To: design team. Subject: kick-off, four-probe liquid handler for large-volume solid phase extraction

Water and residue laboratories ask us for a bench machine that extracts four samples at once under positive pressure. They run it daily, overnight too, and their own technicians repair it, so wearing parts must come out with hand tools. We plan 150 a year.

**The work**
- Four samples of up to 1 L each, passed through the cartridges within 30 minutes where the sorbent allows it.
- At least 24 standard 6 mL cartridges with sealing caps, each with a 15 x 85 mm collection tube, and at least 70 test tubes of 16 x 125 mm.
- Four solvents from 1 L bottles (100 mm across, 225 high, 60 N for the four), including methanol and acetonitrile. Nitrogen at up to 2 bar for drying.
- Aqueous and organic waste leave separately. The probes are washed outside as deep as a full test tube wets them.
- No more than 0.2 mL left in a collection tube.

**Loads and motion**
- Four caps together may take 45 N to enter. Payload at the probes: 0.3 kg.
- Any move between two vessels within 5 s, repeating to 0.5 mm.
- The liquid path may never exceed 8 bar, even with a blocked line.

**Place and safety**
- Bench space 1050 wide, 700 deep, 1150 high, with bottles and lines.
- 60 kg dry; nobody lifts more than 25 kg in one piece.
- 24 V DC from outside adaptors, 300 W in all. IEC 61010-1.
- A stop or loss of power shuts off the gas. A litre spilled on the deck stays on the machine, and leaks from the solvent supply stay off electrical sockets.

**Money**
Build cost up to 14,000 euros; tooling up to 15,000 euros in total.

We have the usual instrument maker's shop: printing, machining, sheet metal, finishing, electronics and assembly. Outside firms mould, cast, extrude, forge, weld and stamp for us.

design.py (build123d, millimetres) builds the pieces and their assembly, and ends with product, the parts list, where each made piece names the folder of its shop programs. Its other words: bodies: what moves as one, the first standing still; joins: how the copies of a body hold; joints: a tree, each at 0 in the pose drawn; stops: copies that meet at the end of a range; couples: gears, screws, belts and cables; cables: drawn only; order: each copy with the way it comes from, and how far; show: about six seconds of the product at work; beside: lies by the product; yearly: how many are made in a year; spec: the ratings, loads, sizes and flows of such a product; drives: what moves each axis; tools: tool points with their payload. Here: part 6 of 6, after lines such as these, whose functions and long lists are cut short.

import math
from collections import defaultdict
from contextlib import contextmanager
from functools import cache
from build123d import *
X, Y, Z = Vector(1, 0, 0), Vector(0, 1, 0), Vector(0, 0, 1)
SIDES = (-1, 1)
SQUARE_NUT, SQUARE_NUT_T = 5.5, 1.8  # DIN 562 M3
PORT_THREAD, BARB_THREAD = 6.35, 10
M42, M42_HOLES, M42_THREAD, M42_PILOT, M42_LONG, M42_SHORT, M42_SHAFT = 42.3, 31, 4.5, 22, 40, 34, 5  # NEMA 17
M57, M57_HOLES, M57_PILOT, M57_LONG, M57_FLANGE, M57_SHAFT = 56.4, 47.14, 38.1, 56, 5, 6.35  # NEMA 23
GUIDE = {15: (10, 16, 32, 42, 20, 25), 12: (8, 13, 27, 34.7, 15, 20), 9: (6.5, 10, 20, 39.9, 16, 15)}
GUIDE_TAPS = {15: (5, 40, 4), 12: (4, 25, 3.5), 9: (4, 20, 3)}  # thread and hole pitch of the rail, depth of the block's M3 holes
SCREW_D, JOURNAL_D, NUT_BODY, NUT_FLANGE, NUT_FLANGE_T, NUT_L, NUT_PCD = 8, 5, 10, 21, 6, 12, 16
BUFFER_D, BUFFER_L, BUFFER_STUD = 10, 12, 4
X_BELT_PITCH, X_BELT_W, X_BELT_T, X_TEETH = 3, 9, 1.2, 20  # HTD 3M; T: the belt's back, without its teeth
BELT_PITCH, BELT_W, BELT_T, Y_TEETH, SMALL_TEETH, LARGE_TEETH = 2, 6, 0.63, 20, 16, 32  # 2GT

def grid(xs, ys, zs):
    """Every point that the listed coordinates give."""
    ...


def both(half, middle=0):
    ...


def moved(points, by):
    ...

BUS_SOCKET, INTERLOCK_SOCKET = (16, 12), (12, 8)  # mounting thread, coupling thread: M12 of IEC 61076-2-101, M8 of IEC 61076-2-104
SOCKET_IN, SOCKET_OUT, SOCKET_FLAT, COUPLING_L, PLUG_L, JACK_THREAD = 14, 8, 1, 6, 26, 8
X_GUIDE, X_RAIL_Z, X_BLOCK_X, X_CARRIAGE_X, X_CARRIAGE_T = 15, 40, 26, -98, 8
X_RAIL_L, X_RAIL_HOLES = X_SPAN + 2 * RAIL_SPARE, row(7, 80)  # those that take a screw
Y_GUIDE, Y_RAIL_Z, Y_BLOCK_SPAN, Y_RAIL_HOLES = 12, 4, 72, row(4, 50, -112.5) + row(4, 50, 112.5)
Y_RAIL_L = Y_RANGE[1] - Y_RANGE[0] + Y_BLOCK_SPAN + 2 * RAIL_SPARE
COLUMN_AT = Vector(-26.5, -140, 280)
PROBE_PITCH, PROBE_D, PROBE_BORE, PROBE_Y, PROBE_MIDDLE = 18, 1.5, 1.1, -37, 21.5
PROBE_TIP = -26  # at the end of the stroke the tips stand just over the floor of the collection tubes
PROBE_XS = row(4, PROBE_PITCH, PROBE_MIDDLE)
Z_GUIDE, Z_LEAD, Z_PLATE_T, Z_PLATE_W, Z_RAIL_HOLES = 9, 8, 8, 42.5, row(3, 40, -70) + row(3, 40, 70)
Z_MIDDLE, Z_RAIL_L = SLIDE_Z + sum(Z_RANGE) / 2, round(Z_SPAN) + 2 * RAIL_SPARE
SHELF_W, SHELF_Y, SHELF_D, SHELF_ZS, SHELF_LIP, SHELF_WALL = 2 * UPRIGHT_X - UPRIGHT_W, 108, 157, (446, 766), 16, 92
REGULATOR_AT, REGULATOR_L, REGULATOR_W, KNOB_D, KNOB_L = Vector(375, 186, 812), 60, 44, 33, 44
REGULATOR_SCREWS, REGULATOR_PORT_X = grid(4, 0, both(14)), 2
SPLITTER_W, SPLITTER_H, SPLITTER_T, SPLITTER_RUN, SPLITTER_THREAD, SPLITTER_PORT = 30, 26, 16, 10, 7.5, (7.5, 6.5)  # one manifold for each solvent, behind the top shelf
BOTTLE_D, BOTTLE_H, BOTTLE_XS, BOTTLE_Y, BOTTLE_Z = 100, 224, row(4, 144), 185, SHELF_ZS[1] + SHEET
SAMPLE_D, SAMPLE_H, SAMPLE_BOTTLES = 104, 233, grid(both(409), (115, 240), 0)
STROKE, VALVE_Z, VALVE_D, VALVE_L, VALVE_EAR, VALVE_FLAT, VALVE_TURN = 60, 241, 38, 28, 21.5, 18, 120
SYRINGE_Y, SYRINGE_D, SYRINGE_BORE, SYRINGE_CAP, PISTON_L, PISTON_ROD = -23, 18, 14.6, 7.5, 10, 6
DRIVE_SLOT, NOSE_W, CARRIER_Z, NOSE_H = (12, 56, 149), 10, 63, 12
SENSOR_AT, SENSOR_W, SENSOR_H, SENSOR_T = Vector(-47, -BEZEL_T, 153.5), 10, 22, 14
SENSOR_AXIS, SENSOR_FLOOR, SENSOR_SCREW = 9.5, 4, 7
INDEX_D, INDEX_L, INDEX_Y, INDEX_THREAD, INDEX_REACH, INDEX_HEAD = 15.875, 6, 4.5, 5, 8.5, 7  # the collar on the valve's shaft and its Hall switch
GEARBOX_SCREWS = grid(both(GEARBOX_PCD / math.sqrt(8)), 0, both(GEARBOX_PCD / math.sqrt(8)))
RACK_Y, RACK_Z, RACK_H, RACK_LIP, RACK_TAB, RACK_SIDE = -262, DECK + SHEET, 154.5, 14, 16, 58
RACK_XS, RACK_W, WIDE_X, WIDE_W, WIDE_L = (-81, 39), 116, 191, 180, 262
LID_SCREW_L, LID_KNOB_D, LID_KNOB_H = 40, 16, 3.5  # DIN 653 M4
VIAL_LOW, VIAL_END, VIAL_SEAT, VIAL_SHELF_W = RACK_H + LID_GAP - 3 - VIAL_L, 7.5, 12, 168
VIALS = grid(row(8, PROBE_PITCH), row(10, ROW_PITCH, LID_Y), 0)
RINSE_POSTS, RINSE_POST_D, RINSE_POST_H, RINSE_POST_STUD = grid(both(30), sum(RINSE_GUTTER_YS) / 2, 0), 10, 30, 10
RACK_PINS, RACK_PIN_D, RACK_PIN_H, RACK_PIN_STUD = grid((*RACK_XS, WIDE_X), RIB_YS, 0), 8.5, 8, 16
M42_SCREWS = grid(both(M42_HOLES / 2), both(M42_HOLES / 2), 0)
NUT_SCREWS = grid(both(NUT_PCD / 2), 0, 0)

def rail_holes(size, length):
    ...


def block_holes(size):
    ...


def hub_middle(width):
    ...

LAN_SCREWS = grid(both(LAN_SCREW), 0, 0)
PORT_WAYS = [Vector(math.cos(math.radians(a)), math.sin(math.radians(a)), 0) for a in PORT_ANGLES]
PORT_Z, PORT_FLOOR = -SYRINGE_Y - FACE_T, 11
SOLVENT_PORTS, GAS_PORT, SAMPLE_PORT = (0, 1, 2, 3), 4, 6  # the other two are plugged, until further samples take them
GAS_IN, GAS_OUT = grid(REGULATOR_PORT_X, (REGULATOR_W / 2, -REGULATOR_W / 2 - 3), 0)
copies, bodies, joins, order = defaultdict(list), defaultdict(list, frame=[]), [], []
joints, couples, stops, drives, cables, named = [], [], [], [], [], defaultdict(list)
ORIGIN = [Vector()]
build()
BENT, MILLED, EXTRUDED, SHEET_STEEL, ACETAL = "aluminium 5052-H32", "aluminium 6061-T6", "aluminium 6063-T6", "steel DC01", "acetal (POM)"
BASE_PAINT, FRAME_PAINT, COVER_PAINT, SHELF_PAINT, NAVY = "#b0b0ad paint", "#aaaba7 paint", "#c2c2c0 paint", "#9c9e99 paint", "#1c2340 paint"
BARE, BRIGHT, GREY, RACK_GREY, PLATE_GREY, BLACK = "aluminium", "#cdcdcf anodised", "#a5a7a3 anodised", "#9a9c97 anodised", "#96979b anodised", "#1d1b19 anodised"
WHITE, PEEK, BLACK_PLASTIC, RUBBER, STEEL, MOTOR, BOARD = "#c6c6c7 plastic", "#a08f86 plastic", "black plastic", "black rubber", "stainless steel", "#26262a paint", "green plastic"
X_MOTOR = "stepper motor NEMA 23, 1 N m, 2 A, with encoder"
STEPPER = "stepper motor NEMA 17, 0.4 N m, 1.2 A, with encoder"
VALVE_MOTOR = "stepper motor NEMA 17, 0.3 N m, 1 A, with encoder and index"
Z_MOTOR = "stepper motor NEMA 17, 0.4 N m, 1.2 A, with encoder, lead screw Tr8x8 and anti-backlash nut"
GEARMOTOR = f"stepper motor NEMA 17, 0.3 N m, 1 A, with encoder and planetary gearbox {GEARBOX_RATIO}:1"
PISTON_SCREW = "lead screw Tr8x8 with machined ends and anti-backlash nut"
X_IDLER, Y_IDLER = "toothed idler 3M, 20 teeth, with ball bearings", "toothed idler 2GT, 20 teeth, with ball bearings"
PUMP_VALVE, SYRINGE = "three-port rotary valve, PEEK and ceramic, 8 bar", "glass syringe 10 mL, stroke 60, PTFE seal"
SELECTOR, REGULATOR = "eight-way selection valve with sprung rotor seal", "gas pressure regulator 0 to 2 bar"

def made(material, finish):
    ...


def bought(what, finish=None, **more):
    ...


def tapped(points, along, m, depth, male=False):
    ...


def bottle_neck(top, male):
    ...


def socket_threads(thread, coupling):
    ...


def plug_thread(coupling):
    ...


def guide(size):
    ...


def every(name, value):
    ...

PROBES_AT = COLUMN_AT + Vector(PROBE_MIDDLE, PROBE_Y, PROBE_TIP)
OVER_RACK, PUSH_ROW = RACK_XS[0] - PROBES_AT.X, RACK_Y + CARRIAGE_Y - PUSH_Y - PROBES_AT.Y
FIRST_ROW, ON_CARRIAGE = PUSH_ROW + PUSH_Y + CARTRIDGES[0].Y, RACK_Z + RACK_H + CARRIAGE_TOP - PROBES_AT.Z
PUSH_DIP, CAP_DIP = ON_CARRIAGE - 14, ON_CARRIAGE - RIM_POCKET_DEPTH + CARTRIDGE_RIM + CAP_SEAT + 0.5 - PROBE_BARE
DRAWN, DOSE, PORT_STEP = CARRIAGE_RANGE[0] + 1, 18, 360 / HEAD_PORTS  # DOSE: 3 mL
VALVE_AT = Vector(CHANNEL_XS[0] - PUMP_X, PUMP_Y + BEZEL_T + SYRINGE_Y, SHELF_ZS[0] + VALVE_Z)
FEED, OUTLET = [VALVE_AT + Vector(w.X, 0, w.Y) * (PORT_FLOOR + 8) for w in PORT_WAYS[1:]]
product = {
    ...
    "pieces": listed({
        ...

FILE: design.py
        "Face plate": made(MILLED, COVER_PAINT),
        "Lower block": made(MILLED, BLACK),
        "Upper block": made(MILLED, BLACK),
        "Carrier": made(MILLED, BRIGHT),
        "Selector chassis": made(SHEET_STEEL, "#8c8d8a paint"),
        "Selector hood": made(SHEET_STEEL, COVER_PAINT),
        "Valve mount": made(MILLED, BARE),
        "Index collar": made(MILLED, BARE),
        "Rack end": made(BENT, RACK_GREY),
        "Rack floor": made(BENT, RACK_GREY),
        "Rack rail": made(BENT, RACK_GREY),
        "Wide rack end": made(BENT, RACK_GREY),
        "Wide rack floor": made(BENT, RACK_GREY),
        "Vial deck": made(BENT, RACK_GREY),
        "Vial shelf": made(BENT, RACK_GREY),
        "Spacer tube": made(MILLED, BARE),
        "Vial lid": made("PP", WHITE),
        "Cartridge carriage": made("PP", WHITE),
        "Drain trough": made("PP", WHITE),
        "Tube block": made("PP", WHITE),
        "Block handle": made(BENT, RACK_GREY),
        "Rinse station": made("PP", WHITE),
        "Base corner": made(MILLED, BASE_PAINT),
        "Tray corner": made(MILLED, RACK_GREY),
        "Drip tray": made(BENT, RACK_GREY),
        "Bottle tray": made(BENT, RACK_GREY),
        "Deep tray corner": made(MILLED, RACK_GREY),
        "Front kerb": made(MILLED, GREY),
        "Left kerb": made(MILLED, GREY),
        "Rear kerb": made(MILLED, GREY),
        "Right kerb": made(MILLED, GREY),
        "Y belt clamp": made("stainless steel 304", STEEL),
        "Hatch cover": made(BENT, GREY),
        "Arm board": made("FR4", BLACK_PLASTIC),
        "Column board": made("FR4", BOARD),
        "Display board": made("FR4", BOARD),
        "Cartridge lid": made(BENT, BRIGHT),
        "Keeper": made(BENT, RACK_GREY),
        "X motor": bought(X_MOTOR, MOTOR, grams=620),
        "X rotor": bought(X_MOTOR, STEEL, grams=190),
        "Stepper": bought(STEPPER, MOTOR, grams=250, threads=tapped(M42_SCREWS, -Z, 3, M42_THREAD)),
        "Stepper rotor": bought(STEPPER, STEEL, grams=70),
        "Valve motor": bought(VALVE_MOTOR, MOTOR, grams=200, threads=tapped(M42_SCREWS, -Z, 3, M42_THREAD)),
        "Valve motor rotor": bought(VALVE_MOTOR, STEEL, grams=55),
        "Z motor": bought(Z_MOTOR, MOTOR, grams=250, threads=tapped(M42_SCREWS, -Z, 3, M42_THREAD)),
        "Z screw": bought(Z_MOTOR, STEEL, grams=180),
        "Z nut": bought(Z_MOTOR, BLACK_PLASTIC, material=ACETAL, grams=5, threads=tapped(NUT_SCREWS, Z, 3, NUT_FLANGE_T)),
        "Gearmotor": bought(GEARMOTOR, MOTOR, grams=380, threads=tapped([Vector(p.X, p.Z, 0) for p in GEARBOX_SCREWS], -Z, 3, 7)),
        "Gearmotor output": bought(GEARMOTOR, STEEL, grams=40),
        "Piston screw": bought(PISTON_SCREW, STEEL, material="stainless steel 304", grams=44),
        "Piston nut": bought(PISTON_SCREW, BLACK_PLASTIC, material=ACETAL, grams=5, threads=tapped(NUT_SCREWS, Z, 3, NUT_FLANGE_T)),
        "X rail": bought(guide(X_GUIDE), "blackened steel", grams=529, threads=tapped(rail_holes(X_GUIDE, X_RAIL_L), Z, GUIDE_TAPS[X_GUIDE][0], GUIDE[X_GUIDE][0])),
        "X rail block": bought(guide(X_GUIDE), "blackened steel", grams=59, threads=tapped(block_holes(X_GUIDE), -Z, 3, GUIDE_TAPS[X_GUIDE][2])),
        "Y rail": bought(guide(Y_GUIDE), STEEL, grams=252, threads=tapped(rail_holes(Y_GUIDE, Y_RAIL_L), Z, GUIDE_TAPS[Y_GUIDE][0], GUIDE[Y_GUIDE][0])),
        "Y rail block": bought(guide(Y_GUIDE), STEEL, grams=34, threads=tapped(block_holes(Y_GUIDE), -Z, 3, GUIDE_TAPS[Y_GUIDE][2])),
        "Z rail": bought(guide(Z_GUIDE), STEEL, grams=94, threads=tapped(rail_holes(Z_GUIDE, Z_RAIL_L), Z, GUIDE_TAPS[Z_GUIDE][0], GUIDE[Z_GUIDE][0])),
        "Z rail block": bought(guide(Z_GUIDE), STEEL, grams=26, threads=tapped(block_holes(Z_GUIDE), -Z, 3, GUIDE_TAPS[Z_GUIDE][2])),
        "X pulley": bought("timing pulley 3M, 20 teeth, bore 6.35", BARE, material=MILLED, grams=11, threads=tapped([Vector(M57_SHAFT / 2, 0, hub_middle(X_BELT_W))], X, 3, 4)),
        "Y pulley": bought("timing pulley 2GT, 20 teeth, bore 5", BARE, material=MILLED, grams=5, threads=tapped([Vector(M42_SHAFT / 2, 0, hub_middle(BELT_W))], X, 3, 4)),
        "Small pulley": bought("timing pulley 2GT, 16 teeth, bore 5", BARE, material=MILLED, grams=4, threads=tapped([Vector(M42_SHAFT / 2, 0, hub_middle(BELT_W))], X, 3, 4)),
        "Large pulley": bought("timing pulley 2GT, 32 teeth, bore 5", BARE, material=MILLED, grams=9, threads=tapped([Vector(JOURNAL_D / 2, 0, hub_middle(BELT_W))], X, 3, 4)),
        "X idler": bought(X_IDLER, BLACK, grams=8),
        "X idler hub": bought(X_IDLER, STEEL, grams=6),
        "Y idler": bought(Y_IDLER, BARE, grams=3),
        "Y idler hub": bought(Y_IDLER, STEEL, grams=3),
        "X belt": bought("timing belt 3M, 9 wide, open, cut to 1050", RUBBER, material="rubber", grams=25),
        "Y belt": bought("timing belt 2GT, 6 wide, open, cut to 756", RUBBER, material="rubber", grams=7),
        "Piston belt": bought("timing belt 140-2GT-6", RUBBER, material="rubber", grams=2),
        "Bearing 625 outer": bought("BEARING 625"),
        "Bearing 625 inner": bought("BEARING 625"),
        "Bearing 695 outer": bought("BEARING 695"),
        "Bearing 695 inner": bought("BEARING 695"),
        "Guide rod": bought("ground shaft 8 f7", STEEL, material="hardened shaft steel", grams=48),
        "Guide bush": bought("PTFE-lined bronze bush 8 x 10 x 10", "bronze", material="phosphor bronze", grams=2.4),
        "Buffer": bought("rubber buffer 10 x 12, M4 stud", RUBBER, grams=2, threads=tapped(ORIGIN, -Z, 4, BUFFER_STUD, True)),
        "Home sensor": bought("slotted optical sensor 5 V", BLACK_PLASTIC, grams=2),
        "Flat home sensor": bought("slotted optical sensor 5 V, side mounting", BLACK_PLASTIC, grams=1),
        "Home flag": bought("ISO2338 2.5x16"),
        "Dowel": bought("ISO2338 3x8"),
        "Rack pin": bought("coned locating pin 8.5 x 8, M5 stud", STEEL, material="stainless steel 304", grams=4.5, threads=tapped(ORIGIN, -Z, 5, RACK_PIN_STUD, True)),
        "Rinse post": bought("coned locating pin 10 x 30, M5 stud", STEEL, material="stainless steel 304", grams=19, threads=tapped(ORIGIN, -Z, 5, RINSE_POST_STUD, True)),
        "Sealing washer": bought("sealing washer 5.2 x 8.5 x 0.6, soft PTFE", WHITE, material="PTFE", grams=0.04, flexible=True),
        "Lid screw": bought("flat knurled thumb screw DIN 653 M4 x 40", STEEL, material="stainless steel 304", grams=9, threads=tapped(ORIGIN, -Z, 4, LID_SCREW_L, True)),
        "Board spacer": bought("spacer 3.2 x 6 x 5", "nickel", material="brass C360", grams=0.9),
        "Manifold spacer": bought("spacer 4.3 x 12 x 5", BARE, material=MILLED, grams=1.3),
        "Index sensor": bought("Hall switch 5 V, threaded M5", "nickel", grams=3, threads=tapped(ORIGIN, -Z, INDEX_THREAD, INDEX_REACH, True)),
        "Magnet": bought("MAGNET 3x2"),
        "Cable clip": bought("flat cable clip", BLACK_PLASTIC, material="PA6", grams=1),
        "Edge clip": bought("self-adhesive flat cable clip", BLACK_PLASTIC, material="PA6", grams=0.3),
        "Tube guide": bought("tube holder for four 3 mm tubes", WHITE, material="PP", grams=1.5),
        "Network socket": bought("panel socket RJ45, shielded", BLACK_PLASTIC, grams=12, threads=tapped(LAN_SCREWS, -Z, 3, 6)),
        "Panel socket": bought("round panel socket M12, A-coded, 4 poles", "nickel", grams=14, threads=socket_threads(*BUS_SOCKET)),
        "Socket nut": bought("lock nut M16 x 1.5", "nickel", material="brass C360", grams=3, threads=tapped(ORIGIN, Z, BUS_SOCKET[0], 3)),
        "Bus plug": bought("moulded round plug M12, A-coded, 4 poles", BLACK_PLASTIC, grams=10, threads=plug_thread(BUS_SOCKET[1])),
        "Bus terminator": bought("terminating plug M12, A-coded, 120 ohm across the data pair", BLACK_PLASTIC, grams=10, threads=plug_thread(BUS_SOCKET[1])),
        "Interlock socket": bought("round panel socket M8, 3 poles", "nickel", grams=8, threads=socket_threads(*INTERLOCK_SOCKET)),
        "Interlock nut": bought("lock nut M12 x 1", "nickel", material="brass C360", grams=2, threads=tapped(ORIGIN, Z, INTERLOCK_SOCKET[0], 3)),
        "Interlock plug": bought("round shorting plug M8, 3 poles, with a wire link", BLACK_PLASTIC, grams=6, threads=plug_thread(INTERLOCK_SOCKET[1])),
        "Gas valve socket": bought("round panel socket M8, 4 poles", "nickel", grams=8, threads=socket_threads(*INTERLOCK_SOCKET)),
        "Gas valve plug": bought("moulded round plug M8, 4 poles", BLACK_PLASTIC, grams=6, threads=plug_thread(INTERLOCK_SOCKET[1])),
        "Power jack": bought("JACK 5.5x2.1"),
        "Jack nut": bought("lock nut M8 x 1", "nickel", material="brass C360", grams=1, threads=tapped(ORIGIN, Z, JACK_THREAD, 2)),
        "Power switch": bought("SWITCH rocker"),
        "Green lamp": bought("LED 3", "#4fe05a plastic"),
        "Red lamp": bought("LED 3", "#d0602c plastic"),
        "Display": bought("two-digit display module 5 V", "#1f4a58 plastic", grams=3),
        "Keypad": bought("membrane keypad, two keys, with a four-core tail at 1.0", "#74777c plastic", material="PET", grams=1),
        "Pump valve": bought(PUMP_VALVE, PEEK, grams=45, threads=[t for way in PORT_WAYS for t in tapped([Z * PORT_Z + way * PORT_FLOOR], way, PORT_THREAD, VALVE_FLAT - PORT_FLOOR)]),
        "Pump valve rotor": bought(PUMP_VALVE, WHITE, grams=10),
        "Tube nut": bought("flangeless fitting 1/4-28 for 3 mm tube, PEEK", "#8f8682 plastic", grams=1, threads=tapped([Z], Z, PORT_THREAD, 8, True)),
        "Syringe head": bought(SYRINGE, STEEL, grams=15, threads=tapped(ORIGIN, Z, PORT_THREAD, VALVE_FLAT - PORT_FLOOR, True)),
        "Syringe barrel": bought(SYRINGE, "clear", material="glass", grams=14),
        "Piston": bought(SYRINGE, "#55524f plastic", grams=20, threads=tapped(ORIGIN, Z, 3, 8)),
        "Thumb screw": bought("knurled thumb screw M3 x 18", STEEL, material="stainless steel 304", grams=4, threads=tapped(ORIGIN, -Z, 3, NOSE_H + 6, True)),
        "Pressure sensor": bought("flow-through pressure sensor 10 bar, 5 V, ports 1/4-28", PEEK, grams=12, threads=tapped(grid(0, both(SENSOR_SCREW), 0), Z, 3, 5)
                                  + [t for s in SIDES for t in tapped([Vector(0, s * SENSOR_FLOOR, SENSOR_AXIS)], Y * s, PORT_THREAD, SENSOR_H / 2 - SENSOR_FLOOR)]),
        "Transfer coil": bought("FEP transfer coil 10 mL, bore 1.5", "clear", grams=65),
        "Selector body": bought(SELECTOR, "#85847e paint", grams=70),
        "Selector head": bought(SELECTOR, "chrome", grams=50),
        "Selector rotor": bought(SELECTOR, PEEK, grams=20),
        "Drain barb": bought("hose barb, taper thread M10 x 1, for 6 mm", BLACK_PLASTIC, material="PP", grams=2, threads=tapped(ORIGIN, -Z, BARB_THREAD, 8, True)),
        "Regulator": bought(REGULATOR, "#8d8d90 paint", grams=210, threads=tapped(moved(REGULATOR_SCREWS, Y * REGULATOR_W / 2), -Y, 4, 9) + tapped([GAS_OUT], Y, BARB_THREAD, 9) + tapped([GAS_IN], -Y, BARB_THREAD, 9)),
        "Regulator knob": bought(REGULATOR, "#37337f plastic", grams=20),
        "Gas elbow": bought("push-in swivel elbow M10 x 1 for 3 mm tube, with its sealing ring", BLACK_PLASTIC, grams=8, threads=tapped(ORIGIN, -Z, BARB_THREAD, 8, True)),
        "Gas valve": bought("solenoid valve 2/2, normally closed, 24 V 2 W, 6 bar, with fittings for 3 mm tube", BLACK_PLASTIC, grams=75),
        "Gas manifold": bought("five-port manifold with fittings for 3 mm tube, PEEK", PEEK, grams=19),
        "Solvent manifold": bought("five-port block manifold with fittings for 3 mm tube, PEEK", PEEK, grams=17, threads=tapped(ORIGIN, Z, 4, SPLITTER_THREAD)),
        "Solvent bottle": bought("narrow-mouth bottle 1 L", "clear", material="glass", grams=480, threads=bottle_neck(BOTTLE_H - 2, True)),
        "Sample bottle": bought("narrow-mouth sample bottle 1.25 L", "clear", material="PC", grams=120, threads=bottle_neck(SAMPLE_H - 2, True)),
        "Bottle cap": bought("screw cap 38 mm with a tube port", WHITE, material="PP", grams=9, threads=bottle_neck(-2, False)),
        "Cartridge": bought("extraction cartridge 6 mL", "#d8d8da plastic", material="PP", grams=4, prop=True),
        "Sealing cap": bought("sealing cap for 6 mL cartridges", "#a9a9ac plastic", material="HDPE", grams=1, prop=True),
        "Collection tube": bought("flat-bottom tube 15 x 85", "clear", material="glass", grams=8, prop=True),
        "Vial": bought("test tube 16 x 125", "clear", material="glass", grams=12, prop=True),
        "Base foot": bought("machine foot 32 x 12, M6 stud", "#b4b4b2 plastic", grams=16, threads=tapped(ORIGIN, Z, 6, 10, True)),
        "Riser pad": bought("rubber pad 30 x 30, M6 stud", RUBBER, grams=18, threads=tapped(ORIGIN, Z, 6, 10, True)),
        "Pump foot": bought("rubber foot 30 x 27, M4 insert", RUBBER, grams=22, threads=tapped(ORIGIN, -Z, 4, 10)),
        "Stick foot": bought("FOOT 10x3"),
        "Slot nut": bought("slot nut M6, slot 8", "zinc steel", material="mild steel S235", grams=6, threads=tapped([Z * 1.5], -Z, 6, 6.5)),
        "Slot cover": bought("slot cover strip, slot 8", BLACK_PLASTIC, material="PVC", grams=18),
        "Upright cap": bought("end cap 30 x 60", BLACK_PLASTIC, material="PA6", grams=12),
        "Foot stud": bought("STUD M6x16"),

        "Standoff": bought("STANDOFF M3x8"),
        "Clinch nut M3": bought("CLINCH M3"),
        "Clinch nut M4": bought("CLINCH M4"),
        "Clinch nut M5": bought("CLINCH M5"),
        "Clinch nut M6": bought("CLINCH M6"),
        "Square nut": bought("square nut DIN 562 M3", "zinc steel", material="mild steel S235", grams=0.3, threads=tapped(ORIGIN, Z, 3, SQUARE_NUT_T)),
        "Rivet": bought("RIVET 3x3.04"),
        "Chassis grommet": bought("grommet 29 x 6", RUBBER, material="rubber", grams=1.5),
    }),
    "bodies": bodies, "joins": joins, "joints": joints, "stops": stops, "couples": couples, "drives": drives, "order": order,
    # Supply: handler 24 V 5 A, each pump 24 V 3.75 A, from outside adaptors; the selection units take 24 V 0.3 A each from the handler's second bus, behind a 2 A fuse.
    # Each board makes 5 V 0.5 A for logic, encoders and sensors; the main board also 3.3 V 0.2 A for the network.
    # Main board: jack on "supply", of two ways, and rocker switch on "switch", of three. The interlock plug, or a stop button in its place, holds the relay that feeds the motors of handler and selection units.
    #   The relay is a 16 A type for inrush; the processor reads its coil and the rail behind it, and refuses to run if the two disagree.
    #   X motor 2 A, with its encoder: first driver, lead "X motor". Y and Z motor 1.2 A: second and third driver, the pairs of flat cables "Y drive" and "Z drive", with two 1 A cores for each end of a coil.
    #   In each pair the cable of seven cores takes coil A, the encoder and ground, that of six coil B, 5 V and the home sensor. Sockets of one size have one pin-out on all three boards.
    #   Home sensors: processor inputs, by "X home", "Y drive" and "Z drive". Display and lamps: "panel". Computer: "network", RJ45. Interlock: M8, 3 poles.
    #   Gas valve 24 V 0.08 A: a low-side transistor on the rail behind the relay, plug "gas" and M8, 4 poles. So a stop, a reset or a loss of power shuts the gas off, wherever the rotary valves stand.
    #   Pumps: "bus 1", selection units: "bus 2", both M12. They are one RS-485 line, with a 120 ohm plug at each far end; 560 ohm to 5 V and to ground on the main board hold it at 0.25 V when idle.
    # Arm board: takes both pairs of flat cables; leads "Y motor" and "Y home", and the pair "column" onward. Column board: takes that pair; leads "Z motor" and "Z home".
    # Pump board: piston motors in sixteenth steps, trimmed to 0.51 A or less, and valve motors 1 A, with their encoders: four drivers, leads "piston" and "valve"; its relay is held by the handler's, through "bus 1".
    #   Each valve homes on its encoder's index, which is set to the shaft's flat. Home sensors: inputs "home". Pressure sensors: analogue inputs "pressure". Lamps: "lamps".
    # Selector board: gearmotor 1 A, with its encoder: one driver, lead "motor". The index sensor on the valve's shaft shares that plug; the valve homes on it at each start and after a stop.
    #   Display board: lead "keys"; it carries the display and the socket for the keypad's tail. No axis has a brake, and there is no fan.
    "cables": cables,
    "beside": named["samples"],
    "tools": [{"on": "Probe-2", "at": COLUMN_AT + Vector(PROBE_XS[1], PROBE_Y, PROBE_TIP), "payload_kg": 0.3}],  # its tip; the other three lie in a row with it
    "show": [
        {"move": {"X": OVER_RACK, "Y": PUSH_ROW, **every("selector", PORT_STEP)}, "seconds": 0.6},
        {"move": {"Z": PUSH_DIP}, "seconds": 0.4},
        {"move": {"Y": PUSH_ROW + DRAWN, "carriage 1": DRAWN}, "seconds": 0.8},
        {"move": {"Z": 0}, "seconds": 0.4},
        {"move": {"Y": FIRST_ROW + DRAWN}, "seconds": 0.2},
        {"move": {"Z": CAP_DIP}, "seconds": 0.4},
        {"move": {**every("syringe", DOSE), **every("selector", GAS_PORT * PORT_STEP)}, "seconds": 1.5},
        {"move": every("pump valve", 2 * VALVE_TURN), "seconds": 1},
        {"move": {"Z": 0, **every("pump valve", VALVE_TURN), **every("selector", SOLVENT_PORTS[-1] * PORT_STEP)}, "seconds": 0.5},
        {"move": {"X": WIDE_X + 2 * PROBE_PITCH - PROBES_AT.X, "Y": RACK_Y + VIALS[1].Y - PROBES_AT.Y, **every("syringe", 0)}, "seconds": 1.5},
        {"move": {"Z": RACK_Z + VIAL_LOW + 4 - PROBES_AT.Z, **every("pump valve", 0)}, "seconds": 1.4},
        {"move": every("syringe", DOSE), "seconds": 1.5},
    ],
    "spec": {"grams": 53000, "volts": 24, "watts": 300,
             "loads": [{"joint": "Z", "newtons": 45}, {"joint": "syringe 1", "newtons": 135}, {"joint": "selector 1", "newton_metres": 1.2},
                       {"on": "Shelf-2", "newtons": 60, "way": -Z, "at": [0, BOTTLE_Y, SHELF_ZS[1]]}],
             "flows": [{"of": "water", "bar": 8, "in": FEED, "out": VALVE_AT - Z * (VALVE_FLAT + SYRINGE_CAP + 5),
                        "open": {"pump valve 1": VALVE_TURN}, "shut": {"pump valve 1": 0}, "bore": 1},
                       {"of": "air", "bar": 2, "in": FEED, "out": OUTLET, "open": {"pump valve 1": 2 * VALVE_TURN}, "shut": {"pump valve 1": 0}, "bore": 1}]},
}
